Hand-over note, visit to a specialist robot maker who sells through dealers

They want a floor-standing six-axis industrial robot arm for small machine shops: loading lathes and mills, and packing. They expect to sell 300 a year. Their dealers install and repair the arms, usually one fitter with hand tools.

What it must do:
- Reach 1,440 mm to the wrist centre with 10 kg on the flange, gripper included. The load's centre is typically 50 mm in front of the flange.
- Return to a taught point within ±0.1 mm.
- Turn at least 300° about its foot and 210° at the elbow, because some machines are loaded from behind. The three main axes should reach 150°/s.
- Everything ahead of the elbow must pass through a door gap 230 mm wide.
- Stay where it is when the power fails, stretched out and loaded.
- Run two shifts for four years, about 16,000 hours, before a gearbox needs replacing.

What it must fit:
- Tools to ISO 9409-1-40-4-M6.
- Plinths already in the field: tops 400 mm square, M16 anchors on a 300 mm square.
- 220 V three-phase, averaging no more than 3 kW. The control cabinet is separate and not part of this job.
- Coolant mist and fine swarf: IP54.
- Under 200 kg, so that a small shop crane can set it down.

Service: a dealer must be able to change any motor, and the wrist's cables, on site. The arm mustn't lose its position while switched off, even over a long holiday shutdown.

Price: they aim at a works cost of about 8,000 euros for the arm without its cabinet. They have no fixed ideas on how it is made or who supplies what.

# The design

**What the stretched arm asks of each joint**

The worst static case is the arm held level at full stretch. I split the reach into 165 mm from the base axis to the shoulder, 600 to the elbow, and a forearm of 660 lying 145 above the elbow axis: 165 + 600 + √(660² + 145²) = 1,441 mm. The flange is 106 further on and the load's centre 50 beyond that, so with the wrist level the payload acts on the shoulder at 1,432 mm: 98.1 N × 1.432 m = 140 N m. I estimate that the links add 285, which makes 425 N m.

That picks the shoulder reducer. A size 20E cycloidal unit is rated at 167 N m and peaks at 412, so it fails just holding the load. A 40E gives 412 rated and 1,029 peak. Held at full stretch the arm is 3% over the rated figure, but that one sets the gears' life while they turn. At rest the peak is the limit, and 425 is 41% of it. The next size up would add weight and cost for a pose that no cycle holds for long.

The other joints follow in the same way:
- J1 carries no gravity torque. Stretched and loaded, the arm has about 65 kg m² about it, so the 40E's peak gives full speed in 65 × 2.95 / 1,029 = 0.19 s.
- J3 needs about 158 N m, and a 20E gives 167.
- J4 and J5 need about 17 N m with the wrist bent (98.1 × 0.156, plus the wrist). Their strain-wave units give 24 and 29.
- J6 gives 20 N m.

The motors aren't the limit. A 2 kW servo gives 6.4 × 121 = 774 N m at J1 and J2, and 1 kW gives 387 at J3. 200 W gives 43, 51 and 32 at the wrist. I therefore rate each axis by its reducer, which also helps the supply. All six at rated torque and full speed together would take 3.4 kW before losses, and no cycle does that.

**Where the elbow motor goes**

I could put the J3 motor at the shoulder and drive the elbow by a rod. That takes 9.5 kg off the elbow and about 56 N m off J2. But a parallelogram locks as it folds flat, so its travel stays under 180°, and the brief wants 210°. The motor and reducer go on the elbow, and J3 swings 240°.

J2 has no torque to spare, so upper arm, elbow housing and forearm are aluminium A356. Base and turntable load no lifting axis, so they are ductile iron, which is cheaper.

**A wrist that passes the door**

The simplest J5 puts its servo on the bend axis. The unit's outer face is 65 mm from the centre and the servo is 97 long, so that side would stand out 162 and the forearm would be about 264 wide. Instead, both servos lie crosswise further back in the forearm, and belts run forward under covers on each side. Width over the covers is 204.

For J6, the second belt turns a cross shaft on the bend axis, then a mitre pair, then the reducer in the wrist's nose. The order matters for repeatability: play in belt and gears reaches the flange divided by 50. J4 follows the same rule, with its belt ahead of a hollow 50:1 unit. Bending J5 turns the J6 train slightly, and the controller has to correct for that.

All three wrist servos are the same 200 W type, and J1 and J2 share servo and reducer. That serves the cost aim and keeps the dealers' stock small.

**Getting cables past turning joints**

J1's servo and reducer fill its axis, so cables can't rise there. A hollow reducer with the motor beside it would free the middle but needs another gear stage. I use a ring-shaped trough in the base, where the bundle lies in a rolling loop of about 60 mm radius. The thickest cable is 9 mm and wants six diameters, 54. A stainless guide keeps the loop off the cast outer wall and the stop.

J2 and J3 have free loops in spring hose. Through J4, four cables twist inside an acetal liner in the hollow shaft. They are clamped 510 mm apart, so 190° of turn is 373° a metre against a rating of 400.

At 220 V the drives' DC bus is 311 V and may reach about 390 in braking. The wrist's power plugs are therefore 600 V types, separate from the encoder plugs and keyed differently.

**Joints, stops and brakes**

Each cycloidal reducer brings its own angular-contact bearings, and I add no other main bearing at J1 to J3. J1's pair carries about 550 N m of overturning moment at rest, and I estimate 1,200 while J2 lifts with its peak torque; the supplier has to confirm that.

Six M14 screws hold the arm to the J2 carrier. At 60 kN each and friction of 0.15, their radii add up to a grip of 2,560 N m. The brake can throw 12 × 121 = 1,452 N m at them. Under hardened washers alone the casting would see 230 MPa, which is near the limit of A356, and if the seats yield, the arm can work loose. So an oval steel plate, 84 × 48 and 4.76 thick, lies under the washers of each row of three screws. The load widens by 30° on its way through the plate, from 24 mm across to 29.5. Less the hole and what the plate's edge cuts off, that leaves each screw at least 448 mm² of casting, and 60,000 / 448 = 134 MPa. The elbow's six M10 screws press with 32 kN on 159 mm² each, which is 200 MPa, and three of them stand in holes too narrow for a plate, so those seats have to be tested.

Every servo has a spring-applied brake. J1 to J3 stop on a soft steel pin in a polyurethane bush: the bush takes the drive's force, and in a crash the pin bends and is replaced. At J1 that force is 1,029 / 0.148 = 7 kN. J5 meets two polyurethane buffers.

**Making 300 a year**

At this volume a sand pattern pays and a die doesn't, and milling links from solid would waste most of the metal. The five main castings and the two forearm covers are sand cast, with 3 mm left on most machined faces (2 on the covers) and draft on the walls. Adapters, hubs, caps and shafts are turned. Motor plates, screw plates, guards, cable guide and connector box are laser cut, and bent where needed.

One seat is awkward. The shoulder overhangs the J1 motor's seat, so no spindle reaches it from above. A disc cutter goes up through the pilot bore and cuts it from below, and the screw holes are tapped from there and plugged.

Bought in are servos, reducers, belts, pulleys, mitre gears, bearings, seals, connectors, cables and labels.

**Assembly and service**

The J1 reducer and servo go into the turntable, which is lowered onto the base and screwed from underneath through the hollow column. Upper arm, elbow and forearm follow in turn. The forearm is built on the bench, complete with wrist and belts, and eight M5 screws reached from outside hold it on.

The wrist's cables part at two plugs on the elbow and again at each servo, so they are a spare of their own. Two lithium cells behind screw caps keep the turn counts, and are changed one at a time.

Whoever takes out the J2 or J3 servo takes out its brake too, and the arm would drop. The forearm must first hang in a sling from the shop crane, and a label on the back of each of these two servos says so. Spare servos of both types must carry it as well, which the parts list doesn't call for yet.

**Check against the brief**

- Reach: met, 1,441 mm.
- 10 kg, 50 mm out: met, moves are within the peak ratings. A hold at full stretch takes 425 of J2's 1,029 N m, and 425 / 121 = 3.5 of its servo's 6.4.
- Repeatability ±0.1 mm: to be tested.
- Travel: met, 334° at J1 and 240° at the elbow.
- Speed: met, J1 to J3 are rated at 169°/s.
- Door gap: met, 204 mm over the covers, and under 225 however the forearm is rolled.
- Holding without power: met, 1,452 N m of brake at J2 against 425, and 5 × 121 = 605 at J3 against 158. The wrist's brakes hold at least 65 against 17.
- Life: to be tested. The rating is for 6,000 hours at 15 rpm. With an estimated mean of 260 N m at J2, 6,000 × (412/260)^(10/3) gives about 28,000 at that speed. The true mean torque and speed of J1 to J3 have to be worked out from a typical loading cycle. The wrist's units still need their makers' figures.
- Tool face and plinth: met. The foot is 350 square with its anchors on 300.
- Supply: 220 V met; the 3 kW average is to be tested.
- IP54: to be tested. Gaskets, a lip seal round the base and filtered drains serve it. The upper arm is open at a window and drains through a hole, but it holds only sheathed cables, which run outside it too.
- Mass: estimated at 170 kg, to be weighed. Four M10 eye bolts of 230 kg each lift it.
- Position while switched off: met. The encoders' backup draws 0.3 mA, so even one cell of about 2.4 Ah lasts 8,000 hours.
- Service on site: provided for, to be tried on the first arm.
- Cost: not costed; suppliers' prices and the hours of machining and assembly have to be added up against the 8,000 euros. Sand castings, shared servos, catalogue reducers and the bent box serve it.

Weak spots I know of: J4 and J6 have only the controller's limits, so software alone protects the twisted cables. Those cables use 93% of their twist rating and reach all of it at 204°, 14° past J4's limit, so J4 needs a trailing stop, which isn't in the model yet. And the screw seats in the tool flange come within about 1 mm of its tapped holes; that wall's stress under the tool screws' preload has to be worked out before release.

design.py (build123d, millimetres) builds the pieces and their assembly, and ends with product, the parts list, where each made piece names the folder of its shop programs. Its other words: bodies: what moves as one, the first standing still; joins: how the copies of a body hold; joints: a tree, each at 0 in the pose drawn; couples: gears, screws, belts and cables; cables: drawn only; order: each copy with the way it comes from, and how far; show: about six seconds of the product at work; stands: false if it is held, hung or bolted down; mounted: what a wall, door or bench holds; yearly: how many are made in a year; spec: the ratings, loads, sizes and flows of such a product; drives: what moves each axis; tools: tool points with their payload. Part 1 of 5:

FILE: design.py
"""Six-axis industrial robot arm: 1,440 mm reach, 10 kg payload."""
import functools
import math
from typing import NamedTuple

from build123d import *


# ---------------------------------------------------------------- axes
SHOULDER_X, SHOULDER_H = 165, 455
ARM_L = 600
ELBOW_OFFSET = 145
WRIST_X = 660
FLANGE_X = 106
ARM_LEAN = 30
FOREARM_RISE = 15

# ---------------------------------------------------------------- shop habits
DRAFT = 1.1
STOCK = 3                           # on cast faces that are machined
FIT = 0.04                          # comes off every pilot
PRESS = 0.02                        # tightness of dowels and bearing rings
RUN = 0.1                           # between the parts of a bought unit
LEAD = 0.5                          # lead-in chamfer
FACE_MILL_R = 25
DISC_R, DISC_W = 40, 6              # the side and face cutter, for seats that look away from the spindle
PITCH = {3: 0.5, 4: 0.7, 5: 0.8, 6: 1.0, 8: 1.25, 10: 1.5, 12: 1.75, 14: 2.0}
TAP_DRILL = {3: 2.5, 4: 3.3, 5: 4.2, 6: 5.0, 8: 6.8, 10: 8.5, 12: 10.2}
CLEAR = {3: 3.4, 4: 4.5, 5: 5.5, 6: 6.6, 8: 9, 10: 11, 14: 15.5}
HEAD = {3: 5.5, 4: 7, 5: 8.5, 6: 10, 8: 13, 10: 16, 14: 21}     # ISO 4762
KEY_AF = {3: 2.5, 4: 3, 5: 4, 6: 5, 8: 6, 10: 8, 14: 12}
# Zero marks: two pips that stand in line when their joint is at zero; they find the motor's turn, its encoder the rest
MARK_D, MARK_DEPTH = 2.5, 2
DOWEL_D, DOWEL_L = 6, 16


# ---------------------------------------------------------------- bought drives
class Servo(NamedTuple):
    """A housed AC servo: its face on z = 0, the shaft along +z, key and sockets toward +x."""
    frame: float
    corner: float       # diameter over the flange's corners
    flange: float
    pilot: float
    pilot_h: float
    circle: float
    screw: int
    shaft: float
    shaft_l: float
    key: tuple          # width, top from the axis, length
    draw_screw: int
    rotor: float
    stator_l: float
    brake_l: float
    cap: float
    cap_l: float


class Cycloid(NamedTuple):
    """A cycloidal reducer: the seat of its case on z = 0, the output toward +z."""
    flange: float
    flange_t: float
    spigot: float
    spigot_l: float
    circle: float
    screw: int
    screw_l: float
    carrier: float
    output: float       # height of the carrier's face
    row: tuple          # x and y of the three screws in each row
    row_screw: int
    washer: tuple       # hardened, ISO 7092: bore, outside, thickness
    hub: float          # what those screws clamp
    dowel_r: float
    motor: Servo
    motor_gap: float    # from the seat back to the motor's face
    ratio: int


SERVO_130 = Servo(130, 165, 12, 110, 5, 145, 8, 22, 55, (6, 13.5, 36), 6, 70, 126, 44, 95, 44)
SERVO_100 = Servo(100, 135, 10, 95, 5, 115, 8, 19, 55, (6, 12, 36), 6, 50, 96, 38, 72, 30)
SERVO_60 = Servo(60, 80, 6, 50, 3, 70, 5, 11, 30, (4, 7, 20), 4, 30, 48, 29, 52, 20)
# The hub screws are tightened to 60 kN (M14) and 32 kN (M10): 230 and 200 MPa under their washers, and a grip of 2,560 and 980 N m against the brakes' 1,450 and 605
RV_40 = Cycloid(190, 24, 160, 21, 175, 8, 40, 130, 55, ((41, -28), (43, 0), (41, 28)), 14, (15, 24, 2.5), 22, 46, SERVO_130, 56, 121)
RV_20 = Cycloid(145, 20, 124, 17, 135, 6, 30, 96, 48, ((29, -20.5), (31, 0), (29, 20.5)), 10, (10.5, 18, 1.6), 18, 32, SERVO_100, 63, 121)
CASE_SCREWS = 16
CASE_DOWEL = 258.75                 # degrees round the case
CARRIER_PILOT = 6
GREASE_ROOM = 4                     # behind the case
INLET_CLEAR, INLET_TAP, INLET_ANGLES = 9, 14, (180, 90, 180)        # grease goes in beside each servo, with room for the gun's coupler, and out beyond the carrier
FLUSH_PLUG = (8, 8)                 # thread and length
CORD, GROOVE = 1.5, (2, 1.15)       # O-rings round the servos' and the wrist's pilots; width and depth of their grooves
PLUG_REACH, PLUG_D = 94, 34         # the power plug's elbow, from the motor's axis

# Strain-wave unit, size 17: its input face on z = 0, the output toward +z
# Its output face is ordered with eight M4 on 40, where the stock unit has six M5 on 27
WAVE_FLANGE, WAVE_FLANGE_T, WAVE_BODY, WAVE_BODY_L, WAVE_L = 79, 10, 63, 34, 37
WAVE_CIRCLE, WAVE_SCREWS, WAVE_PILOT, WAVE_PILOT_H = 71, 6, 48, 3
WAVE_OUT, WAVE_OUT_CIRCLE, WAVE_OUT_SCREWS, WAVE_OUT_PILOT = 50, 40, 8, 2.5
WAVE_SHAFT_END, WAVE_WEB, WAVE_GRIP = 18, 3, 6
J5_RATIO, J6_RATIO = 80, 50

# Hollow strain-wave unit, size 20, sealed and greased for life: the face of its case on z = 0, the output toward +z
HOLLOW_CASE, HOLLOW_CASE_L, HOLLOW_CASE_CIRCLE, HOLLOW_CASE_SCREWS = 70, 14, 62, 16
HOLLOW_FLANGE, HOLLOW_L, HOLLOW_CIRCLE, HOLLOW_SCREWS, HOLLOW_PILOT, HOLLOW_PILOT_H = 90, 31, 84, 12, 64, 3
HOLLOW_SHAFT, HOLLOW_BORE, HOLLOW_SHAFT_END, HOLLOW_SHAFT_CIRCLE, HOLLOW_SHAFT_SCREWS = 30, 21, -19, 25.5, 6
HOLLOW_TAP, J4_RATIO = 9, 50

# Stops: a polyurethane bush takes the drive's force; in a crash at speed its soft steel pin bends, and is pulled and replaced
STOP_PIN, STOP_PIN_L, STOP_PIN_IN, BUFFER_D, BUFFER_H = 20, 60, 36, 36, 23

# Ball bearings and shaft seals (bore, outside, width)
B6801, B6911, B6813 = (12, 21, 5), (55, 80, 13), (65, 85, 10)
SMALL_SEAL, SEAL_GAP = (12, 19, 3), 0.5
JOURNAL_6801, JOURNAL_6813 = B6801[0] + PRESS / 4, B6813[0] + PRESS / 2     # k5
JOURNAL_6911, SEAT_6813 = B6911[0] - PRESS, B6813[1] + PRESS                # g6 and H7: the units' roller bearings locate J4 and J5, so these two slide into place unloaded: the first in fitting paste, the second in retaining compound
END_PLAY = 0.1                      # of the wrist's shafts between their bearings
LUG_T, LUG_MOUTH = 0.8, (18, 0, 2.8)    # earth lugs
TOOTHED_WASHER = (6.4, 11, 0.7)     # one bites the casting or the box, one locks the screw; their teeth aren't drawn
POWER_D, ENCODER_D, EARTH_D = (9, 9, 8, 6, 6, 6), 5, 3      # cables
BASE_SLEEVE, ARM_SLEEVE, SLEEVE_WALL = 33, 26, 1            # spring hoses round the moving bundles
SEALING_RING = (6.2, 10, 1)         # under each grease plug
SLING_LABEL = (60, 40, 0.5)         # on the J2 and J3 servos, whose brakes hold the arm up

# ---------------------------------------------------------------- base (z up)
FOOT, FOOT_H, FOOT_R, PAD, PAD_H = 350, 31, 22, 75, 7
ANCHOR_SQUARE, ANCHOR_D, ANCHOR_SEAT, FOOT_SPOT = 300, 18, 34, 2        # M16 anchors on spot faces
# Four eye bolts DIN 580 M10, 230 kg each, lift the folded robot; their rings of 45 turn clear of the drum and of the anchors' heads
EYES_AT, EYE_SCREW, EYE_TAP, EYE_SEAT = (230, 318), 10, 19, 26
DRUM_R, DRUM_H, IRON_WALL = 168, 182, 9
DRUM_WALL = 13                      # at the foot; it thins toward the rim, so that it freezes from there down to the risers
DUCT_W, DUCT_H, DUCT_END = 248, 125, -214
DUCT_WINDOW, DUCT_SILL, DUCT_LINTEL = 200, 22, 112
TROUGH_FLOOR = 19
COLUMN_R, COLUMN_BORE_R = 82, 69
J1_MOTOR_H = 230
J1_SEAT_H = J1_MOTOR_H - RV_40.motor_gap
J1_OUT_H = J1_SEAT_H - RV_40.output
HOSE_D, HOSE_H, OUTLET_AT, FITTING, FITTING_L = 8, 66, (-165, 90), 12, 18      # J1's old grease leaves by a hose to the duct's far wall
HOSE_WAY = 12                       # through the column's wall
OUTLET_FACE, OUTLET_SEAT, OUTLET_WALL = 120.5, 26, 11       # the fitting's spot face, and the wall with its boss behind it
RIM_SEAL, RIM_STEP, SKIRT_BORE_L = (326, 338, 7), 9, 13     # the J1 seal, its track on the drum's rim, and its seat in the skirt
DRAIN_D, DRAIN_CIRCLE, BOX_DRAIN_X = 9, 290, -235
TUBE_R, TUBE_ANGLE = 120, 150       # where the harness passes the deck
STOP_CIRCLE, J1_BUFFER_D = 296, 28  # the J1 stop's bush stays inside the seal's track
STOP_PILLAR = ((-13, -20, 10), (15, -30), (15, 30), (-13, 20, 10))      # carries that stop from the foot up, behind the loop's guide band
LOOP_R, LOOP_TOP, LOOP_TURN = 115, 158, 40      # the J1 loop: its radius, the height of its upper run, the angle of its bend
LOOP_CLIP = (140, 172)              # radius and angle of its fixed end
GUIDE_R, GUIDE_IN, GUIDE_TOP, GUIDE_T = 132, 98, 168, 1.21      # the loop's guide: inside of its band, of its floor and tray, its top and its gauge
GUIDE_WINDOW = (185, 50, 112)       # angle, span and top of the cables' way in
TRAY_ENDS, TRAY_LIP = (130, 262), (12, 30, 4)       # the bend never comes between these angles; length, angle and radius of the lips there
BOX_W, BOX_D, BOX_TOP, BOX_SHEET, BOX_BEND = 280, 85, 172, 1.9, 6
BOX_SCREW_Y, BOX_SCREW_Z = 111, (32, 104)
PANEL_T, PANEL_DEPTH, PANEL_RIM, PANEL_EDGE = 4.76, 47, 14, 7.5     # the plate, the frame behind it and its screws
SOCKET_Y, SOCKET_Z, SOCKET_HOLES, SOCKET_CUT = 60, 58, (103, 32), (86, 35)      # heavy-duty size 16B
SOCKET_FLANGE, SOCKET_REAR = 5, 18
BOARD_L, BOARD_W, BOARD_T, BOARD_Z, BOARD_LIFT = 170, 64, 1.6, 122, 8
BOARD_CORNER, BOARD_HOLE_D, BOARD_HOLES = 3, 3.2, [(x, y) for x in (-80, 0, 80) for y in (-27, 27)]
BOARD_PLUGS, BOARD_PLUG_H, BOARD_HEADER = [(24 * k - 60, -24) for k in range(6)], 7, (-40, 20)
BOARD_CELLS = ((24, 9), (24, 19))
CELL_D, CELL_L = 14.5, 50.5         # size AA
HOLDER_Y, HOLDER_Z, HOLDER_D, HOLDER_IN, HOLDER_OUT, HOLDER_FLANGE, HOLDER_NUT = 104, 130, 20, 40, 13, 3, 4

# ---------------------------------------------------------------- turntable (x forward, y up, z toward the upper arm)
SKIRT_R, SKIRT_LOW, SKIRT_IN, DECK_H, DECK_T = 177, 170, 168.5, 228, 12
J1_HUB_R = 98
GALLERY_R, GALLERY_LOW, GALLERY_TOP, GALLERY_FACE = 222, 217, 270, 215
TAIL_LOW, TAIL_FAR, TAIL_NEAR = 183, -18, 40
WELL = (-86, 68, -90, 74, 28)       # x and z limits, corner radius
SHOULDER_R, J2_SEAT, BRACKET_FACE, BRACKET_BACK = 98, 50, 46, -62
BRACKET = ((68, 210), (200, 210), (231, 274, 30), (262, SHOULDER_H), (68, SHOULDER_H))
BRACKET_KNEE = 372                  # where the far side's slope begins
FEED_RIB = (102, 4, 38)             # x of its front and its z limits: in the pedestal, it feeds the J1 hub from the shoulder ring
BUTTRESS_FACE, BUTTRESS_GAP = 110, 6
BUTTRESS = ((-6, 220), (86, 220), (120, 274), (130, 279), (138, 305), (146, 385), (86, 386), (68, 370))
BUTTRESS_SLOPE = ((49, 316), (114, 281), 39)        # its upper line, and its width
GUSSET = ((69, 207), (178, 207), (203, 230), (138, 305), (69, 305))
GUSSET_SLOPE = ((130, 279), (178, 207), 29)
LUG = (185, 213, 210, 242, 24)      # x and y limits, half width
CLIP_TAB, CLIP_T, CLIP_W = 10, 2, 15
MARK_PAD = (-17, 39, 187, 199)
SEAT_PATH = ((26, 32), (-26, 32), (-42, 0), (-26, -32), (26, -32))      # the J1 servo's seat is what the disc cutter sweeps round these
TUBE_ID, TUBE_SEAT = 38, 227
HATCH_AT, HATCH_D = (147, 42), 42   # radius and angle; it stands over the J1 stop with J1 at -72 degrees, and passes pin, bush and puller
TUBE_BOSS_R, RIB_LOW, RIB_STEP = 32, 209, (127, 192)    # the ribs are deeper inside the stop's circle
STRIKER_R, STRIKER_W, STRIKER_LOW = 140, 24, 185        # the lug under the deck that meets the J1 stop

# ---------------------------------------------------------------- upper arm (x from J2 to J3, z away from the reducers)
ARM_SEAT = J2_SEAT + RV_40.output
ARM_IN, ARM_PARTING, ARM_OUT, ARM_TIP = 117, 120, 186, 166
ARM_ROOT, ARM_END, ARM_ROOT_W, ARM_END_W, ARM_EDGE, ARM_WALL = 12, 589, 71, 45, 9, 8
ARM_SLOPE = (470, 556)
ARM_HOLLOW_END = 555                # the inner row of elbow screws stands in solid metal
HUB2_R, HUB3_R, HUB_RIM, HUB2_TOP, HUB3_TOP = 73, 59, 7, 166, 156
OVAL_X, OVAL_A, OVAL_B = 38, 27, 45
HUB_PLATE_A, HUB_PLATE_B, HUB_PLATE_T, HUB_PLATE_PLAY = 24, 42, 4.76, 1     # under each row of shoulder screws: 134 MPa on the casting, where washers alone would give 230
TONGUE = ((580, -34), (589, -32), (604, -21, 14), (620, 0, 16), (604, 21, 14), (589, 32), (580, 34))
WINDOW_X, WINDOW_L, WINDOW_W = 318, 102, 40
BOSS_X, BOSS_Y, BOSS_D, BOSS_H = 229, 33, 22, 4
BOW = ((226, -43), (203, -37, 14), (192, -22, 14), (192, 22, 14), (203, 37, 14), (226, 43), (226, 23), (213, 10, 18), (213, -10, 18), (226, -23))
EDGE_LUG = ((366, -48), (395, -59, 40), (428, -65, 14), (441, -57, 10), (448, -44))
PORT_X, PORT_L, PORT_W = (165, 455), 64, 36     # cable ports on the inner face
ARM_DRAIN_X, ARM_DRAIN_D = 82, 7    # in the inner face, at the hollow's low end: it lets out what comes in by the window
ARM_BUNDLE_D = ARM_SLEEVE - 2 * SLEEVE_WALL
ARM_CLIPS_AT, ARM_EARTH_AT = ((245, -35), (385, 35)), (165, 40)
BUFFER_SEAT, SEAT_D, BUFFER_BOSS_R = 116, 28, 17
# The harness bracket holds the J3 loop's fixed end square to the arm, outside the elbow's sweep
HOLD_AT, HOLD_W, HOLD_T, HOLD_BEND = (283, 26), 40, 4.76, 5     # x of the leg's face and y of its middle; width, gauge and bend radius
HOLD_FOOT, HOLD_SCREWS, HOLD_CLIP, HOLD_TIP = 38, (26, 20), (9, 116), 12     # the foot; its screws from the leg's face, and apart; the clip's screw off the middle, and up; the leg beyond it
HOLD_WASHER = (6.4, 12, 1.6)        # ISO 7089
BUFFERS_AT = ((100, -48), (100, 48), (515, -30), (524, 29))
OUTLET_Z, OUTLET_R = 115, 12        # grease way through each hub
LOBE_X, LOBE_D, LOBE_H, LOBED_T = 418, 21, 4, 3.04
LOBED = ((415, -36), (433, -33, 8), (447, -24, 10), (463, 22, 12), (454, 37, 10), (415, 36), (421, 0, 60))
HOLE_PLUG_D = 19                    # flush plugs close the key's way to the inner row of elbow screws

# ---------------------------------------------------------------- elbow (x along the forearm, from J3)
J3_SEAT = ARM_SEAT - RV_20.output
ELBOW_BACK, ELBOW_FRONT, BARREL_R, ELBOW_WALL, ELBOW_LIP = -82, 148, 64, 5.5, 10
NOSE_RING_R = 60.5                  # inside the barrel's front wall, round the collar's screws
BULGE, BULGE_R = -153, 32           # room for the J4 drive
ELBOW_RING_R, ELBOW_RING_IN, ELBOW_RING_TOP, WEB_FACE = 79, 73.5, 74, 58
WEB = ((-79, 0), (76, -8), (107, 42, 120), (130, 80, 20), (142, 88), (142, ELBOW_OFFSET), (-80, ELBOW_OFFSET))
FRAME, FRAME_W, FRAME_TOP = (-47, 55, 92, 190), 6, 69
EARS = (((76, 212), (96, 228, 12), (76, 246)), ((76, 290), (96, 319, 14), (78, 346)))     # radius, angle, rounding
STOP_ANGLE, STOP_SPAN, STOP_R, STOP_TOP = 39, 34, (77, 103), 106
STOP_POCKET, STOP_RAMP = (24, 14), (3, 35)      # span and depth; its ends are thickened for the buffers' blows, and slope from that depth at that angle
STOP_RIB = 12                       # in the web, under each end of the block
J3_MARK = 195                       # degrees round the ring
PADS_X, PAD_W, PADS_TOP, PAD_HOLES_Z = (-48, 102), 30, 216, (18, -78)
J4_SEAT, J4_WALL_END, J4_BORE = 34, 46, 91
ADAPTER_D, ADAPTER_T, ADAPTER_SPIGOT, ADAPTER_HOLE, ADAPTER_CIRCLE, ADAPTER_SCREWS = 106, 8, 3, 36, 99, 8
J4_PLATE_SIZE, J4_PLATE_HOLES, J4_WINDOW = (62, 92), (36, 76), (-54, 33, -32, 32)
GUARD_R, GUARD_T, GUARD_POSTS, GUARD_LIFT = 30, 1.52, ((48, -38), (48, 38)), 35
GUARD_PLAY = 0.2                    # round the liner, whose free end it holds clear of the pulley's screws
HUB_WEB, HUB_PILOT, HUB_PILOT_L, HUB_CIRCLE, HUB_SCREWS = (69, 79), 54, 4, 36, 10
LINER_OD, LINER_ID, LINER_START, LINER_FLANGE, LINER_FLANGE_T = 18.5, 16, -8, 25, 2     # the wrist servos' plugs pass it one by one, power first
ELBOW_COVER_T, GASKET_T, GASKET_SQUEEZED = 3.04, 1, 0.85
ENTRY_PAD, ENTRY_FACE = (-76, 8, 143, 189), BULGE - 2       # the wrist's two sockets, on the far side
ENTRY_X, ENTRY_Y, ENTRY_TURNS = (-54, -14), 166, (-40, -90)     # their plugs' backshells are set to face the clip
CLIP_AT, CLIP_AIM, CLIP_BOSS, CLIP_LIFT, CLIP_STUD = (40, 108), 60, 16, 25, 10      # the J3 loop's moving end: a spacer on the middle wall lifts it over the servo
ENTRY_FLANGE, ENTRY_FLANGE_T, ENTRY_HOLES, ENTRY_BODY, ENTRY_REAR = 36, 3, 28, 22, 14
GROMMET_GRIP = 0.8                  # grommets are that much larger all round than their cast openings
COLLAR_D, COLLAR_END, COLLAR_SPIGOT, COLLAR_CIRCLE, COLLAR_GRIP = 124, 192, 92, 110, 24
FRONT_BEARING_X, SEAL_X, SEAL = 158, 173, (65, 80, 8)
COLLAR_MOUTH, COLLAR_RECESS = 96, 182
COLLAR_KEY = 5                      # one screw stands that many degrees off, so that the collar's zero mark has one place
SPINDLE_FLANGE, SPINDLE_FLANGE_X, SPINDLE_END, SPINDLE_CIRCLE = 100, 193, 205, 90
SPINDLE_BORE, SPINDLE_THROAT, SPINDLE_THROAT_L = 44, 20, 16

# ---------------------------------------------------------------- forearm (x along J4, from J3)
ROOT_D, ROOT_START, ROOT_END = 122, 193, 222
ROOT_SEAT, ROOT_SPREAD = 220, 8     # the forearm's screws stand in pairs between its ribs, that many degrees off the middle
NECK_R, NECK_BORE_R, RIB_T = 38, 33, 26
RIB_BLEND = (5, 18)                 # height and length, where the upper and lower ribs meet the root
HAND_WINDOW = ((344, -37, 20), (398, -37, 6), (398, 37, 6), (344, 37, 20))      # under the J5 cover: the way to the cables and the J6 servo's plugs
CLAMP_X, CLAMP_D = 410, 12          # a rubber-lined clamp closes to that on the wrist's four cables, which pack to 13.3
FORE_R, FORE_BACK, FORE_SIDE, FORE_WALL = 54, 375, 65, 5.5
RECESS_R, RECESS_FLOOR, FORK = 42, 55, 47
FORK_X, THROAT_WALL = 570, 6
THROAT_RIB = 14                     # from cheek to cheek behind that wall: it feeds the lower one, and backs the wall between the buffers
PAD_BUFFER_D, PAD_BUFFER_H, PAD_BUFFER_STUD, THROAT_PAD, THROAT_BOSS = 20, 10, 10, 21, 15
J5_STOP, J5_STOP_ARM = 131, 78      # at that angle either way the wrist's nose meets a buffer square on, that far along it from J5
COVER_H, COVER_RIM, COVER_WALL, COVER_FACE_R, COVER_NOSE = 36, 7, 4, 47, 14
COVER_SCREW_R, COVER_SCREW_X, COVER_GRIP, COVER_NOTCH, COVER_STOCK = 48, 71.5, 6, 8, 2
PULLEY_TEETH, J4_TEETH, BELT_PITCH, BELT_W = 24, 32, 5, 9       # HTD 5M
J4_BELT, J5_BELT, J6_BELT = 320, 425, 600
PULLEY_W, PULLEY_LOW = 12, 17.5     # the pulleys' width, and their height above the servos' faces
J4_CENTRES = 89.8                   # where its belt is taut
J5_MOTOR_X = WRIST_X - (J5_BELT - PULLEY_TEETH * BELT_PITCH) / 2
J6_MOTOR_X = WRIST_X - (J6_BELT - PULLEY_TEETH * BELT_PITCH) / 2
PLATE_SIZE, PLATE_T, PLATE_HOLES, PLATE_SLOT = (126, 64), 6.35, (104, 44), 5
CAP_T, CAP_BOSS, CAP_OUT, CAP_IN, CAP_RIB = 4, 26, -16, 6, 16       # bearing cap, in the unit's frame
HUB_L, SHOULDER_D, STUB_D, STUB_L, STUB_KEY = 10, 14, 10, 9.5, (3, 3, 8, 1.8)
WAVE_KEY = (4, 4, 8, 2.5)           # DIN 6885

# ---------------------------------------------------------------- wrist (x along J6, from J5)
WRIST_D, WRIST_NOSE = 88, 58
J5_OUT = RECESS_FLOOR + WAVE_FLANGE_T - WAVE_L
J6_SEAT = WRIST_NOSE - WAVE_FLANGE_T
TRUNNION_SEAT, TRUNNION_PILOT, TRUNNION_CIRCLE, TRUNNION_HEAD, TRUNNION_HEAD_T = -28, 50, 58, 70, 4
TRUNNION_PILOT_L, TRUNNION_GROOVE = 7, 23       # the groove begins that far from the wrist's centre
WRIST_BORE = (18, 16)               # radius and floor of the way for the mitre gear
WRIST_OUTLET_X = 26
MITRE_MODULE, MITRE_TEETH, MITRE_FACE, MITRE_HUB, MITRE_BACKLASH = 1.5, 20, 6, 20, 0.12
MITRE_BACK = J6_SEAT + CAP_OUT
TOOL_D, TOOL_STEP = 61, 94
TOOL_REGISTER, TOOL_CIRCLE, TOOL_RECESS, TOOL_RECESS_H = 50, 40, 25, 6      # ISO 9409-1-40-4-M6

SIDE = Rot(90, 0, 0)
ARM = SIDE * Pos(SHOULDER_X, SHOULDER_H) * Rot(0, 0, 90 + ARM_LEAN)
ELBOW = ARM * Pos(ARM_L, 0) * Rot(0, 0, FOREARM_RISE - 90 - ARM_LEAN)
FOREARM = ELBOW * Pos(0, ELBOW_OFFSET)
WRIST = FOREARM * Pos(WRIST_X, 0)
X, Y, Z = Vector(1, 0, 0), Vector(0, 1, 0), Vector(0, 0, 1)
FLIP = Rot(180, 0, 0)
LOW = (Align.CENTER, Align.CENTER, Align.MIN)


# ================================================================ sketches and features
def frame(origin, z, x=None):
    """A place whose z points the given way."""
    return Plane(origin, x_dir=x or (Y if abs(z.X) > 0.5 else X), z_dir=z).location


def polar(r, angle):
    return r * math.cos(math.radians(angle)), r * math.sin(math.radians(angle))


def ring(place, circle, count, start=0.0):
    return [place * Pos(*polar(circle / 2, start + k * 360 / count)) for k in range(count)]


def grid(place, w, h):
    return [place * Pos(i * w / 2, j * h / 2) for i in (-1, 1) for j in (-1, 1)]


def lifted(places, z):
    return [p * Pos(0, 0, z) for p in places]


def rows(place, unit):
    """The two rows of three screws in a cycloidal reducer's carrier."""
    return [place * Pos(way * x, y) for way in (1, -1) for x, y in unit.row]


def outline(corners, inset=0.0):
    """A polygon; a third number rounds that corner."""
    with BuildSketch() as s:
        Polygon(*[c[:2] for c in corners], align=None)
        for x, y, r in (c for c in corners if len(c) > 2):
            fillet(s.vertices().sort_by_distance((x, y, 0))[0], r)
        if inset:
            offset(amount=-inset, kind=Kind.INTERSECTION)
    return s.sketch


def slab(x0, x1, y0, y1, r=0.0):
    with BuildSketch() as s:
        with Locations(((x0 + x1) / 2, (y0 + y1) / 2)):
            RectangleRounded(x1 - x0, y1 - y0, r) if r else Rectangle(x1 - x0, y1 - y0)
    return s.sketch


def disc(r, x=0.0, y=0.0):
    with BuildSketch() as s:
        with Locations((x, y)):
            Circle(r)
    return s.sketch


def stadium(x0, x1, r):
    with BuildSketch() as s:
        with Locations(((x0 + x1) / 2, 0)):
            SlotCenterToCenter(x1 - x0, 2 * r)
    return s.sketch


def oblong(length, width, grow=0.0):
    return stadium((width - length) / 2, (length - width) / 2, width / 2 + grow)


def sector(r0, r1, angle, span, corner=0.0):
    with BuildSketch() as s:
        Circle(r1)
        Circle(r0, mode=Mode.SUBTRACT)
        Polygon((0, 0), *(polar(2 * r1, angle + k * span / 2) for k in (-1, 0, 1)), align=None, mode=Mode.INTERSECT)
        if corner:
            fillet(s.vertices(), corner)
    return s.sketch


def prism(sketch, z0, z1, mode=Mode.ADD, on=Location()):
    extrude(on * Pos(0, 0, z0) * sketch, amount=z1 - z0, dir=Plane(on).z_dir, mode=mode)


def drafted(sketch, z0, z1, mode=Mode.ADD, draft=DRAFT):
    """The sketch pulled from z0 to z1, up or down, narrowing as it goes."""
    body = extrude(sketch, amount=abs(z1 - z0), taper=draft, mode=Mode.PRIVATE)
    add(Pos(0, 0, z0) * (body if z1 > z0 else body.mirror(Plane.XY)), mode=mode)


def spun(profile, on=Location(), mode=Mode.ADD):
    """A revolve of (radius, z) corners about the z of a place; a third number rounds that corner."""
    revolve(on * Plane.XZ.location * outline(profile), Axis(on.position, Plane(on).z_dir), mode=mode)


def broken(profile, edge=LEAD):
    """A turned profile with its square outer corners chamfered; a third number sets that corner's chamfer."""
    turn = math.copysign(1, sum(a[0] * b[1] - b[0] * a[1] for a, b in zip(profile, profile[1:] + profile[:1])))
    out = []
    for before, corner, after in zip(profile[-1:] + profile[:-1], profile, profile[1:] + profile[:1]):
        p = Vector(corner[:2])
        u, v = (p - Vector(before[:2])).normalized(), (Vector(after[:2]) - p).normalized()
        size = corner[2] if len(corner) > 2 else edge
        out += [p - u * size, p + v * size] if size and p.X and turn * u.cross(v).Z > 0.99 else [p]
    return [(round(p.X, 4), round(p.Y, 4)) for p in out]


def slope(a, b, z, width, rise):
    """The plane through the line a-b at height z that climbs by rise over width, to the right of that line."""
    along = (Vector(b) - Vector(a)).normalized()
    return Plane(Vector(a) + Z * z, x_dir=along, z_dir=(along.cross(Z) * width + Z * rise).cross(along))


class Cut(NamedTuple):
    """Round cuts at places whose z points out of the metal."""
    name: str
    kind: str           # drill, tap, ream, sink (a flat-bottomed seat), bore (a milled fit)
    at: list
    d: float
    depth: float
    stock: float = 0    # metal above the mouth that the tool passes first
    cored: float = 0    # diameter that is open beforehand
    lead: float = 0     # chamfer at the mouth
    point: float = 140  # the drill's angle
    island: float = 0   # diameter in the middle of a bore that is left standing


class Flat(NamedTuple):
    """A face that a face mill clears, w by h about its place."""
    name: str
    at: Location
    w: float
    h: float
    stock: float = STOCK
    inside: bool = False    # the cutter goes down in the middle, through an opening


def drilled_depth(cut):
    """A tap needs three pitches of hole under it, a reamer two millimetres."""
    return cut.depth + {"tap": 3 * PITCH.get(cut.d, 0), "ream": 2}.get(cut.kind, 0)


def point_length(cut, r):
    return r / math.tan(math.radians(cut.point / 2))


def reamer_drill(d):
    """The stock drill that goes before a reamer."""
    return round(d - 0.2, 1) if d < 13 else round(d) - 0.5


def zero_marks(*places):
    return Cut("Zero marks", "drill", list(places), MARK_D, MARK_DEPTH, stock=1, point=118)


def radial(r, angle, z):
    """A place on a round face about z, looking outward."""
    return Rot(0, 0, angle) * frame((r, 0, z), X)


def tool_shape(cut):
    r = cut.d / 2
    mouth = [(r + cut.lead, cut.stock), (r + cut.lead, 0), (r, -cut.lead)] if cut.lead else [(r, cut.stock)]
    if cut.kind in ("sink", "bore"):
        tip = [(r, -cut.depth), (cut.island / 2, -cut.depth)]
    else:
        core = {"tap": TAP_DRILL.get(cut.d, 0) / 2, "ream": reamer_drill(cut.d) / 2}.get(cut.kind, r)
        deep = drilled_depth(cut)
        tip = [(r, -cut.depth), (core, -cut.depth), (core, -deep), (0, -deep - point_length(cut, core))]
    with BuildPart() as tool:
        spun(list(dict.fromkeys([(cut.island / 2, cut.stock), *mouth, *tip])))
    return tool.part


def machine(cuts):
    """Takes faces, bores and holes off the piece that is being built."""
    for cut in cuts:
        if isinstance(cut, Flat):
            prism(slab(-cut.w / 2, cut.w / 2, -cut.h / 2, cut.h / 2, FACE_MILL_R), 0, cut.stock + 1, Mode.SUBTRACT, cut.at)
        else:
            shape = tool_shape(cut)
            with Locations(*cut.at):
                add(shape, mode=Mode.SUBTRACT)


def reducer_seat(name, seat, unit):
    """Spigot bore, motor pilot, screw circle and dowel for a cycloidal reducer."""
    motor, deep = unit.motor, unit.spigot_l + GREASE_ROOM
    return [
        Cut(f"{name} reducer spigot", "bore", [seat], unit.spigot, deep, cored=unit.spigot - 2 * STOCK - 2, lead=2 * LEAD),
        Cut(f"{name} motor pilot", "bore", lifted([seat], -deep), motor.pilot, unit.motor_gap - deep + STOCK + 1, cored=motor.pilot - 2 * STOCK - 2),
        Cut(f"{name} case screws", "tap", ring(seat, unit.circle, CASE_SCREWS), unit.screw, unit.screw_l - unit.flange_t + 3),
        Cut(f"{name} case dowel", "ream", ring(seat, unit.circle, 1, CASE_DOWEL), DOWEL_D - PRESS, DOWEL_L / 2 + 1),
    ]


def servo_seat(name, seat, unit, inlet_angle):
    """Screws, O-ring groove and grease inlet on the servo's side of that reducer's seat."""
    motor, face = unit.motor, seat * Pos(0, 0, -unit.motor_gap) * FLIP
    inlet, wall = grease_inlet(face, motor, inlet_angle), unit.motor_gap - unit.spigot_l - GREASE_ROOM
    return [
        Cut(f"{name} motor screws", "tap", ring(face, motor.circle, 4, 45), motor.screw, 18),
        Cut(f"{name} O-ring groove", "sink", [face], motor.pilot + 2 * GROOVE[0], GROOVE[1], cored=motor.pilot),
        Cut(f"{name} grease inlet", "tap", [inlet], 6, INLET_TAP),
        Cut(f"{name} grease way", "drill", [inlet * Pos(0, 0, -wall) * FLIP], TAP_DRILL[6], wall - INLET_TAP - 2),
    ]


def clip_middle(d):
    """Where the bundle lies in a cable clip of that size, from its screw."""
    return Vector(0, -d / 2 - CLIP_TAB, d / 2 + CLIP_T)


def grease_inlet(face, motor, angle):
    return face * Pos(*polar(motor.frame / 2 + INLET_CLEAR, angle))


def stop_holes(places, stock=0):
    return Cut("Stop pins", "ream", places, STOP_PIN - PRESS, STOP_PIN_IN + 1, stock=stock)


def carrier_seat(name, place, unit):
    """Pilot recess, screw holes and dowel hole for a reducer's carrier, whose face lies on the place."""
    return [
        Cut(f"{name} carrier pilot", "bore", lifted([place], CARRIER_PILOT), unit.carrier, CARRIER_PILOT, lead=LEAD),
        Cut(f"{name} carrier screws", "drill", rows(place, unit), CLEAR[unit.row_screw], unit.hub + STOCK),
        Cut(f"{name} carrier dowel", "ream", [place * Pos(0, -unit.dowel_r)], DOWEL_D - PRESS, DOWEL_L / 2 + 1),
    ]


def shell_of_reducer(seat, unit):
    """The cast room for a reducer's spigot and its motor's pilot, as (radius, z) about the seat."""
    deep = unit.spigot_l + GREASE_ROOM - STOCK
    big, small = unit.spigot / 2 - STOCK, unit.motor.pilot / 2 - STOCK
    return [(0, STOCK + 1), (big, STOCK + 1), (big - 1, -deep), (small, -deep), (small - 1, -seat), (small - 0.5, -unit.motor_gap - STOCK - 1), (0, -unit.motor_gap - STOCK - 1)]


# ================================================================ base
J1_CARRIER = Pos(0, 0, J1_OUT_H)
STOP_POST = Rot(0, 0, TUBE_ANGLE - 180) * Pos(STOP_CIRCLE / 2, 0, DRUM_H)
GUIDE_FEET = ring(Pos(0, 0, TROUGH_FLOOR), 2 * LOOP_CLIP[0], 4, LOOP_CLIP[1])       # the first one's screw is the clip's
BASE_CLIP = GUIDE_FEET[0] * Pos(0, 0, GUIDE_T) * Rot(0, 0, LOOP_CLIP[1] - 90)
BASE_EARTH = frame((DUCT_END, -BOX_SCREW_Y, sum(BOX_SCREW_Z) / 2), -X)
DUCT_FACE = frame((DUCT_END, 0, DUCT_H / 2), -X)
BOX_HOLES = [(y, z) for y in (-BOX_SCREW_Y, BOX_SCREW_Y) for z in BOX_SCREW_Z]
BOX_SCREWS = [frame((DUCT_END, y, z), -X) for y, z in BOX_HOLES]
COLUMN_ROOF = J1_CARRIER * Pos(0, 0, -RV_40.hub) * FLIP
GREASE_OUTLET = frame((OUTLET_AT[0], OUTLET_FACE, OUTLET_AT[1]), Y)
HOSE_PORT = radial(COLUMN_R, 180, HOSE_H)
ANCHORS, EYES = (grid(Pos(0, 0, FOOT_H - FOOT_SPOT), *size) for size in ((ANCHOR_SQUARE, ANCHOR_SQUARE), EYES_AT))
DRAINS = Cut("Drain holes", "drill", ring(frame((0, 0, PAD_H), -Z), DRAIN_CIRCLE, 4, -30), DRAIN_D, TROUGH_FLOOR - PAD_H + 1)
BASE_HOLES = [
    Cut("Clip and guide screws", "tap", [foot * Pos(0, 0, PAD_H - TROUGH_FLOOR) * FLIP for foot in GUIDE_FEET], 6, TROUGH_FLOOR - PAD_H + 2),
    Cut("Hose way", "drill", [HOSE_PORT], HOSE_WAY, COLUMN_R - COLUMN_BORE_R + 6),
    zero_marks(radial(DRUM_R - 2.5, 90, SKIRT_LOW - 6)),
]
BASE_CUTS = [
    *(Flat("Foot pad", place, PAD + 30, PAD + 30) for place in grid(frame((0, 0, 0), -Z), FOOT - PAD, FOOT - PAD)),
    Cut("Anchor holes", "drill", grid(frame((0, 0, 0), -Z), ANCHOR_SQUARE, ANCHOR_SQUARE), ANCHOR_D, FOOT_H + 1),
    Cut("Floor dowel holes", "ream", [frame((ANCHOR_SQUARE / 2, y, 0), -Z) for y in (-116, 116)], 8, 14),
    Cut("Screw and fitting seats", "sink", [*rows(COLUMN_ROOF, RV_40), COLUMN_ROOF], RV_40.washer[1] + 2, 0, stock=STOCK),
    Cut("Hose fitting", "tap", [COLUMN_ROOF], FITTING, RV_40.hub + 4),
    Flat("Column top", J1_CARRIER * Pos(0, 0, CARRIER_PILOT), 2 * COLUMN_R, 2 * COLUMN_R),
    *carrier_seat("J1", J1_CARRIER, RV_40),
    Cut("Anchor seats", "sink", ANCHORS, ANCHOR_SEAT, 0, stock=STOCK),
    Cut("Eye bolt seats", "sink", EYES, EYE_SEAT, 0, stock=STOCK),
    Cut("Eye bolts", "tap", EYES, EYE_SCREW, EYE_TAP),
    stop_holes([STOP_POST], stock=1),
    Flat("Duct face", DUCT_FACE, DUCT_W + 30, DUCT_H + 20, STOCK + 2),
    Cut("Box screws", "tap", BOX_SCREWS, 5, 12),
    Cut("Earth screw", "tap", [BASE_EARTH], 6, 11),
    Cut("Grease outlet seat", "sink", [GREASE_OUTLET], OUTLET_SEAT, 0, stock=STOCK),
    Cut("Grease outlet", "tap", [GREASE_OUTLET], FITTING, OUTLET_WALL + 4),
]


@functools.cache
def base_skin():
    half, top_r = FOOT / 2, DRUM_R - (DRUM_H - FOOT_H) * math.tan(math.radians(DRAFT))
    with BuildPart() as duct:
        drafted(slab(DUCT_END - STOCK - 2, -DUCT_W / 4, -DUCT_W / 2, DUCT_W / 2), PAD_H, DUCT_H)
        fillet(duct.edges().group_by(Axis.Z)[-1].filter_by(Axis.X), 6)
    with BuildPart() as p:
        plan = slab(-half, half, -half, half, FOOT_R)
        drafted(plan, PAD_H, -STOCK)
        relief = outline([(PAD - half - 12, -STOCK - 1), (half - PAD + 12, -STOCK - 1), (half - PAD - 4, PAD_H), (PAD - half + 4, PAD_H)])
        for way in (X, Y):
            prism(relief, -FOOT, FOOT, Mode.SUBTRACT, frame((0, 0, 0), way, Z.cross(way)))
        drafted(plan, PAD_H, FOOT_H)
        fillet(p.edges().group_by(Axis.Z)[-1], 2)
        spun([(0, FOOT_H - 2), (DRUM_R + 4, FOOT_H - 2), (DRUM_R + 4, FOOT_H), (DRUM_R, FOOT_H, 3.5), (top_r, DRUM_H), (0, DRUM_H)])
        add(duct.part)
    return p.part


@functools.cache
def base_trough():
    """The ring-shaped room for the cable loop, and the way to it through the duct."""
    lean = (DRUM_H - FOOT_H) * math.tan(math.radians(DRAFT))
    rim, top = DRUM_R - DRUM_WALL, J1_OUT_H + CARRIER_PILOT + STOCK
    with BuildPart() as p:
        prism(slab(DUCT_END + 16, -DUCT_W / 4, IRON_WALL - DUCT_W / 2 + 2, DUCT_W / 2 - IRON_WALL - 2, 8), TROUGH_FLOOR, DUCT_H - IRON_WALL)
        prism(disc(DRUM_R), 0, DRUM_H, Mode.SUBTRACT)
        prism(disc(OUTLET_SEAT / 2), -OUTLET_WALL, 0, Mode.SUBTRACT, GREASE_OUTLET)
        window = slab(-DUCT_WINDOW / 2, DUCT_WINDOW / 2, DUCT_SILL, DUCT_LINTEL, 10)
        prism(window, DUCT_END - STOCK - 3, DUCT_END + 20, on=frame((0, 0, 0), X))
        prism(slab(-70, 70, DUCT_SILL, DUCT_LINTEL, 20), DUCT_END + 18, -LOOP_R - 12, on=frame((0, 0, 0), X))
        spun([(0, top), (COLUMN_R - 5, top), (COLUMN_R, TROUGH_FLOOR, 8), (rim, TROUGH_FLOOR, 6), (DRUM_R - lean - IRON_WALL, DRUM_H + 1), (0, DRUM_H + 1)])
        prism(outline(STOP_PILLAR), PAD_H - DRUM_H, 0, Mode.SUBTRACT, STOP_POST)
    return p.part


@functools.cache
def base_hollow():
    """The column is open from below, for the carrier's screws."""
    roof = J1_OUT_H - RV_40.hub - 2
    with BuildPart() as p:
        spun([(0, PAD_H - 1), (COLUMN_BORE_R, PAD_H - 1), (COLUMN_BORE_R - 4, roof, 5), (0, roof)])
    return p.part


def make_base():
    with BuildPart() as p:
        add(base_skin())
        add([base_trough(), base_hollow()], mode=Mode.SUBTRACT)
        seat, step = RIM_SEAL[0] / 2, DRUM_H - RIM_STEP
        spun([(seat, step), (DRUM_R, step), (DRUM_R, DRUM_H + 1), (seat - 2, DRUM_H + 1), (seat, DRUM_H - 1)], mode=Mode.SUBTRACT)
        machine([DRAINS, *BASE_HOLES, *BASE_CUTS])
    return p.part


# ---------------------------------------------------------------- the J1 loop's guide: three stainless sheets, TIG stitched where the hose doesn't run
def guide_floor_outline():
    with BuildSketch() as s:
        Circle(GUIDE_R + GUIDE_T)
        with PolarLocations(LOOP_CLIP[0], len(GUIDE_FEET), LOOP_CLIP[1]):
            add(stadium(-20, 0, 8))
            Circle(CLEAR[6] / 2, mode=Mode.SUBTRACT)
        Circle(GUIDE_IN, mode=Mode.SUBTRACT)
    return s.sketch


def make_guide_floor():
    """The lower run rolls onto it."""
    return sheet(guide_floor_outline(), GUIDE_T)


def make_guide_band():
    """Keeps both runs and the bend on their circle, off the stop's pillar and the cast wall."""
    angle, span, top = GUIDE_WINDOW
    with BuildPart() as p:
        prism(disc(GUIDE_R + GUIDE_T), TROUGH_FLOOR + GUIDE_T, GUIDE_TOP)
        prism(disc(GUIDE_R), TROUGH_FLOOR, GUIDE_TOP, Mode.SUBTRACT)
        prism(sector(GUIDE_IN, DRUM_R, angle, span), TROUGH_FLOOR, top, Mode.SUBTRACT)
    return p.part


TRAY_EDGES = [Rot(0, 0, angle) * Pos((GUIDE_IN + GUIDE_R) / 2, 0) * Rot(0, 0, turn) for angle, turn in zip(TRAY_ENDS, (-90, 90))]      # x runs out along the lip
TRAY_LIP_W = GUIDE_R - GUIDE_IN - 4


def tray_outline():
    first, last = TRAY_ENDS
    return sector(GUIDE_IN, GUIDE_R, (first + last) / 2, last - first)


def make_guide_tray():
    """Carries the upper run where that is long, above the clip and the incoming cables; a lip leads the hose on at each end."""
    length, angle, radius = TRAY_LIP
    with BuildSketch() as lip:
        add(sector(radius, radius + GUIDE_T, 90 - angle / 2, angle))
        add(Rot(0, 0, -angle) * slab(0, length, radius, radius + GUIDE_T))
    with BuildPart() as p:
        extrude(tray_outline(), amount=GUIDE_T)
        for edge in TRAY_EDGES:
            prism(lip.sketch, -TRAY_LIP_W / 2, TRAY_LIP_W / 2, on=edge * Pos(0, 0, -radius) * SIDE)
    return p.part


# ================================================================ turntable
UPRIGHT = frame((0, 0, 0), Y)       # z up the J1 axis, y away from the upper arm
J1_CASE = frame((0, J1_SEAT_H, 0), -Y, X)
J2_CASE = Pos(SHOULDER_X, SHOULDER_H, J2_SEAT)
TUBE_AT = UPRIGHT * Pos(*polar(TUBE_R, TUBE_ANGLE), TUBE_SEAT)
HATCH = UPRIGHT * Pos(*polar(*HATCH_AT), TUBE_SEAT)
J1_FACE = UPRIGHT * Pos(0, 0, J1_MOTOR_H)
J1_ROOF = J1_CASE * Pos(0, 0, -RV_40.spigot_l - GREASE_ROOM)
J1_WALL = RV_40.motor_gap - RV_40.spigot_l - GREASE_ROOM
J1_MOTOR_TAPS = ring(J1_ROOF, SERVO_130.circle, 4, 45)
J1_INLET = grease_inlet(J1_ROOF, SERVO_130, INLET_ANGLES[0])
CLIPS_AT = [UPRIGHT * Pos(0, 0, DECK_H) * Rot(-DRAFT, 0, 0) * Pos(x, y) * Rot(0, 0, turn) for x, y, turn in ((-40, 146, 15), (56, 138, -30))]
CLIPS = Cut("Clip screws", "tap", CLIPS_AT, 6, DECK_T + 1)
TURNTABLE_MARKS = zero_marks(UPRIGHT * radial(SKIRT_R, 90, SKIRT_LOW + 10), J2_CASE * radial(SHOULDER_R - 0.5, 0, -6))

TURNTABLE_CUTS = [
    Cut("J1 reducer seat", "sink", [J1_CASE], 2 * J1_HUB_R + 4, 0, stock=STOCK, cored=RV_40.spigot - 8),
    *reducer_seat("J1", J1_CASE, RV_40),
    # The shoulder leaves no room for a spindle over the deck, so the J1 servo's seat and holes are cut from the reducer's side; flush plugs close the holes there
    Cut("J1 motor screws", "tap", J1_MOTOR_TAPS, SERVO_130.screw, J1_WALL + STOCK),
    Cut("J1 grease way", "drill", [J1_INLET], TAP_DRILL[8], J1_WALL - INLET_TAP),
    Cut("J1 grease inlet", "tap", lifted([J1_INLET], INLET_TAP - J1_WALL), 6, INLET_TAP + STOCK, stock=J1_WALL - INLET_TAP),
    Cut("Seal seat", "bore", [UPRIGHT * Pos(0, 0, SKIRT_LOW) * FLIP], RIM_SEAL[1], SKIRT_BORE_L, cored=RIM_SEAL[1] - 2 * STOCK - 4, lead=2 * LEAD, island=2 * TUBE_R),
    Cut("Harness hole", "sink", [TUBE_AT * Pos(0, 0, RIB_LOW - TUBE_SEAT) * FLIP], TUBE_ID, DECK_H - RIB_LOW + 1, stock=RIB_LOW - J1_SEAT_H),
    Cut("Stop hatch", "sink", [HATCH * Pos(0, 0, -DECK_T) * FLIP], HATCH_D, DECK_T + 2, stock=6),
    Cut("J2 reducer seat", "sink", [J2_CASE], 2 * SHOULDER_R + 2, 0, stock=STOCK, cored=RV_40.spigot - 8),
    *reducer_seat("J2", J2_CASE, RV_40),
    *servo_seat("J2", J2_CASE, RV_40, INLET_ANGLES[1]),
    Flat("J2 motor seat", J2_CASE * Pos(0, 0, -RV_40.motor_gap) * FLIP, 176, 176, inside=True),
]


def gallery(wall=0.0):
    """The raised quarter ring that runs from the tail round to the buttress."""
    with BuildPart() as plan:
        prism(disc(GALLERY_R - wall), 0, SHOULDER_H, on=UPRIGHT)
        prism(slab(-60, GALLERY_R, -GALLERY_R, 0), 0, SHOULDER_H, on=UPRIGHT)
    with BuildPart() as p:
        side = [(-GALLERY_R - 5, GALLERY_LOW), (BUTTRESS[1][0] - 2, GALLERY_LOW), (BUTTRESS[2][0] - 4, GALLERY_TOP), (-GALLERY_R - 5, GALLERY_TOP)]
        drafted(outline(side, wall), 0, GALLERY_FACE - wall)
        add(plan.part, mode=Mode.INTERSECT)
    return p.part


def bracket(wall=0.0):
    """The hollow pedestal under the shoulder ring."""
    side = outline(BRACKET, wall)
    with BuildPart() as p:
        drafted(side, 0, BRACKET_BACK + wall)
        drafted(side, 0, BRACKET_FACE - wall)
        upright = split(bisect_by=Plane.XY.offset(wall - STOCK), keep=Keep.TOP, mode=Mode.PRIVATE)
        knee = slope((0, BRACKET_KNEE), (1, BRACKET_KNEE), -STOCK, BRACKET_KNEE - DECK_H, BRACKET_BACK + STOCK)
        split(bisect_by=knee.offset(wall), keep=Keep.TOP)
        add(upright)
    return p.part


def buttress(wall=0.0):
    """The stepped post that ties the gallery to the shoulder, and stops the upper arm."""
    a, b, width = BUTTRESS_SLOPE
    side = outline(BUTTRESS, wall)
    with BuildPart() as p:
        drafted(side, BRACKET_FACE - 16, GALLERY_FACE - wall)
        split(bisect_by=slope(a, b, BUTTRESS_FACE, width, GALLERY_FACE - BUTTRESS_FACE).offset(-wall), keep=Keep.BOTTOM)
        drafted(side, BRACKET_FACE - 16, BUTTRESS_FACE - wall)
        reach = RV_40.flange / 2 + BUTTRESS_GAP + wall
        spun([(0, -40), (reach - 1, -40), (reach + 1, 64), (0, 64)], J2_CASE, Mode.SUBTRACT)
    return p.part


def gusset(wall=0.0):
    a, b, width = GUSSET_SLOPE
    with BuildPart() as p:
        drafted(outline(GUSSET, wall), 0, BUTTRESS_FACE - wall)
        split(bisect_by=slope(b, a, BUTTRESS_FACE, width, BRACKET_FACE - BUTTRESS_FACE).offset(-wall), keep=Keep.BOTTOM)
    return p.part


def motor_well(wall=0.0, floor=DECK_H):
    x0, x1, z0, z1, r = WELL
    with BuildPart() as p:
        prism(slab(x0 - wall, x1 + wall, -z1 - wall, -z0 + wall, r + wall), floor, SHOULDER_H - 60, on=UPRIGHT)
    return p.part


def motor_pad(grow):
    with BuildSketch() as s:
        add(outline(SEAT_PATH))
        offset(amount=grow)
    return s.sketch


@functools.cache
def turntable_skin():
    with BuildPart() as skirt:
        spun([(0, SKIRT_LOW), (SKIRT_R - 5, SKIRT_LOW), (SKIRT_R, SKIRT_LOW + 6), (SKIRT_R, DECK_H + 1), (0, DECK_H + 1)], UPRIGHT)
        for way in (1, -1):
            split(bisect_by=Plane((0, DECK_H, 0), z_dir=(0, 1, way * math.tan(math.radians(DRAFT)))), keep=Keep.BOTTOM)
    with BuildPart() as p:
        add([gallery(), gusset(), buttress()])
        tail = outline([(-GALLERY_R - 1, TAIL_LOW, 4), (-150, TAIL_LOW), (-80, GALLERY_LOW), (-80, GALLERY_TOP), (-GALLERY_R - 1, GALLERY_TOP, 4)])
        drafted(tail, 0, TAIL_NEAR)
        drafted(tail, 0, TAIL_FAR)
        add(motor_well(floor=SKIRT_LOW), mode=Mode.SUBTRACT)
        add([skirt.part, bracket()])
        x0, x1, y0, y1, half = LUG
        for way in (1, -1):
            drafted(slab(x0, x1, y0, y1, 3), 0, way * half)
        drafted(slab(*MARK_PAD, 2), SKIRT_R - 8, SKIRT_R + 2)
        prism(motor_pad(DISC_R - 2), DECK_H - 6, J1_MOTOR_H + STOCK, on=UPRIGHT)
        spun([(0, -J2_SEAT - 9), (84, -J2_SEAT - 9), (86, -J2_SEAT - STOCK), (SHOULDER_R, -J2_SEAT - STOCK), (SHOULDER_R + 0.1, -J2_SEAT), (SHOULDER_R - 1, STOCK), (0, STOCK)], J2_CASE)
        spun(shell_of_reducer(J2_SEAT, RV_40), J2_CASE, Mode.SUBTRACT)
    return p.part


@functools.cache
def turntable_room():
    """All that the one large core leaves hollow, from under the skirt up into gallery, buttress and bracket."""
    roof, hub, track = DECK_H - DECK_T, J1_SEAT_H - STOCK, RIM_SEAL[1] / 2 - STOCK
    with BuildPart() as p:
        add([gallery(IRON_WALL), bracket(IRON_WALL), buttress(IRON_WALL), gusset(IRON_WALL)])
        prism(slab(IRON_WALL - GALLERY_R, WELL[0], TAIL_LOW + IRON_WALL, GALLERY_TOP - IRON_WALL, 4), TAIL_FAR + IRON_WALL, TAIL_NEAR - IRON_WALL)
        prism(disc(SKIRT_R), SKIRT_LOW, DECK_H + 3, Mode.SUBTRACT, UPRIGHT)
        prism(sector(J1_HUB_R + 8, SKIRT_IN - 8, 235, 90, 10), roof - 1, DECK_H + 4, on=UPRIGHT)
        add(motor_well(IRON_WALL, SKIRT_LOW), mode=Mode.SUBTRACT)
        prism(disc(SHOULDER_R), -J2_SEAT - 80, 80, Mode.SUBTRACT, J2_CASE)
        prism(slab(WELL[1], FEED_RIB[0], -FEED_RIB[2], -FEED_RIB[1], 5), DECK_H, SHOULDER_H, Mode.SUBTRACT, UPRIGHT)
        spun([(0, SKIRT_LOW - 1), (track, SKIRT_LOW - 1), (track, SKIRT_LOW + SKIRT_BORE_L - 4), (SKIRT_IN, SKIRT_LOW + SKIRT_BORE_L - 1), (SKIRT_IN, roof, 6),
              (J1_HUB_R + 1, roof, 6), (J1_HUB_R, hub), (0, hub)], UPRIGHT)
        for angle in (60, 120, 190, 270, 320, 10):
            prism(slab(J1_HUB_R - 5, SKIRT_IN + 5, -4, 4), RIB_LOW, roof + 1, Mode.SUBTRACT, UPRIGHT * Rot(0, 0, angle))
            prism(slab(J1_HUB_R - 5, RIB_STEP[0], -4, 4), RIB_STEP[1], roof + 1, Mode.SUBTRACT, UPRIGHT * Rot(0, 0, angle))
        prism(slab(STRIKER_R, SKIRT_IN + 5, -STRIKER_W / 2, STRIKER_W / 2, 2), STRIKER_LOW, roof + 1, Mode.SUBTRACT, UPRIGHT * Rot(0, 0, TUBE_ANGLE))
        prism(disc(TUBE_BOSS_R, *polar(TUBE_R, TUBE_ANGLE)), RIB_LOW, roof + 1, Mode.SUBTRACT, UPRIGHT)
        prism(disc(TUBE_ID / 2 - STOCK, *polar(TUBE_R, TUBE_ANGLE)), RIB_LOW - 1, DECK_H + 1, on=UPRIGHT)
        spun(shell_of_reducer(J2_SEAT, RV_40), J1_CASE)
    return p.part


def make_turntable():
    with BuildPart() as p:
        add(turntable_skin())
        add(turntable_room(), mode=Mode.SUBTRACT)
        prism(motor_pad(DISC_R), 0, DISC_W, Mode.SUBTRACT, J1_FACE)
        prism(disc(SERVO_130.pilot / 2 + GROOVE[0]), -GROOVE[1], 0, Mode.SUBTRACT, J1_FACE)
        machine([CLIPS, TURNTABLE_MARKS, *TURNTABLE_CUTS])
    return p.part


# ================================================================ upper arm
J2_CARRIER = Pos(0, 0, ARM_SEAT) * FLIP
J3_CARRIER = Pos(ARM_L, 0, ARM_SEAT) * FLIP
HUB_PLATES = [Pos(0, 0, ARM_SEAT + RV_40.hub) * Rot(0, 0, turn) for turn in (0, 180)]
J3_HEADS = rows(Pos(ARM_L, 0, ARM_SEAT + RV_20.hub), RV_20)
HOLE_PLUGS = lifted(J3_HEADS[3:], ARM_TIP - ARM_SEAT - RV_20.hub)
ARM_BUFFERS = [Pos(x, y, BUFFER_SEAT) * FLIP for x, y in BUFFERS_AT]
LOBES = [Pos(LOBE_X, y, ARM_OUT) for y in (-BOSS_Y, BOSS_Y)]
ARM_PORTS = [Pos(x, 0, ARM_IN) * FLIP for x in PORT_X]
ARM_CLIPS = [Pos(x, y, ARM_IN) * FLIP * Rot(0, 0, 180 * (y > 0)) for x, y in ARM_CLIPS_AT]
ARM_HOLD = Pos(*HOLD_AT, BUFFER_SEAT) * FLIP
HOLD_HOLES = [Pos(-HOLD_SCREWS[0], way * HOLD_SCREWS[1] / 2) for way in (1, -1)]
HOLD_SEATS = [ARM_HOLD * hole for hole in HOLD_HOLES]
HUBS = ((Location(), HUB2_R), (Pos(ARM_L, 0), HUB3_R))
HUB_OUTLETS = [hub * radial(r - 0.5, 270, OUTLET_Z) for hub, r in HUBS]
ARM_EARTH = Pos(*ARM_EARTH_AT, BUFFER_SEAT) * FLIP
ARM_CUTS = [
    Cut("J2 hub face", "sink", lifted([J2_CARRIER], CARRIER_PILOT), 2 * HUB2_R + 2, 0, stock=STOCK),
    Cut("J3 hub face", "sink", lifted([J3_CARRIER], CARRIER_PILOT), 2 * HUB3_R + 2, 0, stock=STOCK),
    *carrier_seat("J2", J2_CARRIER, RV_40),
    *carrier_seat("J3", J3_CARRIER, RV_20),
    Cut("Grease ways", "drill", [hub * Pos(0, -OUTLET_R, ARM_SEAT) * FLIP for hub, _ in HUBS], TAP_DRILL[FLUSH_PLUG[0]], OUTLET_Z - ARM_SEAT),
    Cut("Stop, bracket and earth seats", "sink", [*ARM_BUFFERS, *HOLD_SEATS, ARM_EARTH], SEAT_D, 0, stock=2),
    stop_holes(ARM_BUFFERS),
    Cut("Clip, bracket and earth screws", "tap", [*ARM_CLIPS, *HOLD_SEATS, ARM_EARTH], 6, ARM_WALL + 4),
    Cut("J3 screw seats", "sink", J3_HEADS[:3], HOLE_PLUG_D - 0.5, 0, stock=STOCK),
    Cut("J3 deep screw seats", "sink", J3_HEADS[3:], HOLE_PLUG_D - 0.5, 0, stock=ARM_TIP - ARM_SEAT - RV_20.hub + 1),
    Cut("Plug seats", "bore", HOLE_PLUGS, HOLE_PLUG_D, 7, stock=1, cored=HOLE_PLUG_D - 0.5),
]
ARM_TAPS = [
    Cut("Dress-pack screws", "tap", [Pos(BOSS_X, y, ARM_OUT + BOSS_H) for y in (-BOSS_Y, BOSS_Y)], 8, BOSS_H + ARM_WALL + 3),
    Cut("Lobed plate screws", "tap", LOBES, 5, ARM_WALL + 2),
]
ARM_DRAIN = Cut("Drain hole", "drill", [Pos(ARM_DRAIN_X, 0, ARM_IN) * FLIP], ARM_DRAIN_D, ARM_WALL + 3)
ARM_HOLES = [
    ARM_DRAIN,
    *(Cut("Grease outlet", "drill", [outlet], TAP_DRILL[FLUSH_PLUG[0]], r - OUTLET_R + 2, stock=1) for outlet, (_, r) in zip(HUB_OUTLETS, HUBS)),
    Cut("Outlet plugs", "tap", HUB_OUTLETS, FLUSH_PLUG[0], FLUSH_PLUG[1] + 3, stock=1),
    zero_marks(*(hub * radial(r - 0.5, angle, ARM_SEAT - 2) for (hub, r), angle in zip(HUBS, (270, J3_MARK - 90)))),
]
ARM_FIXTURE = [Cut("Fixture holes", "drill", [Pos(p.position.X, p.position.Y, ARM_IN) * FLIP for cut in ARM_TAPS for p in cut.at], 7, ARM_WALL + 2)]
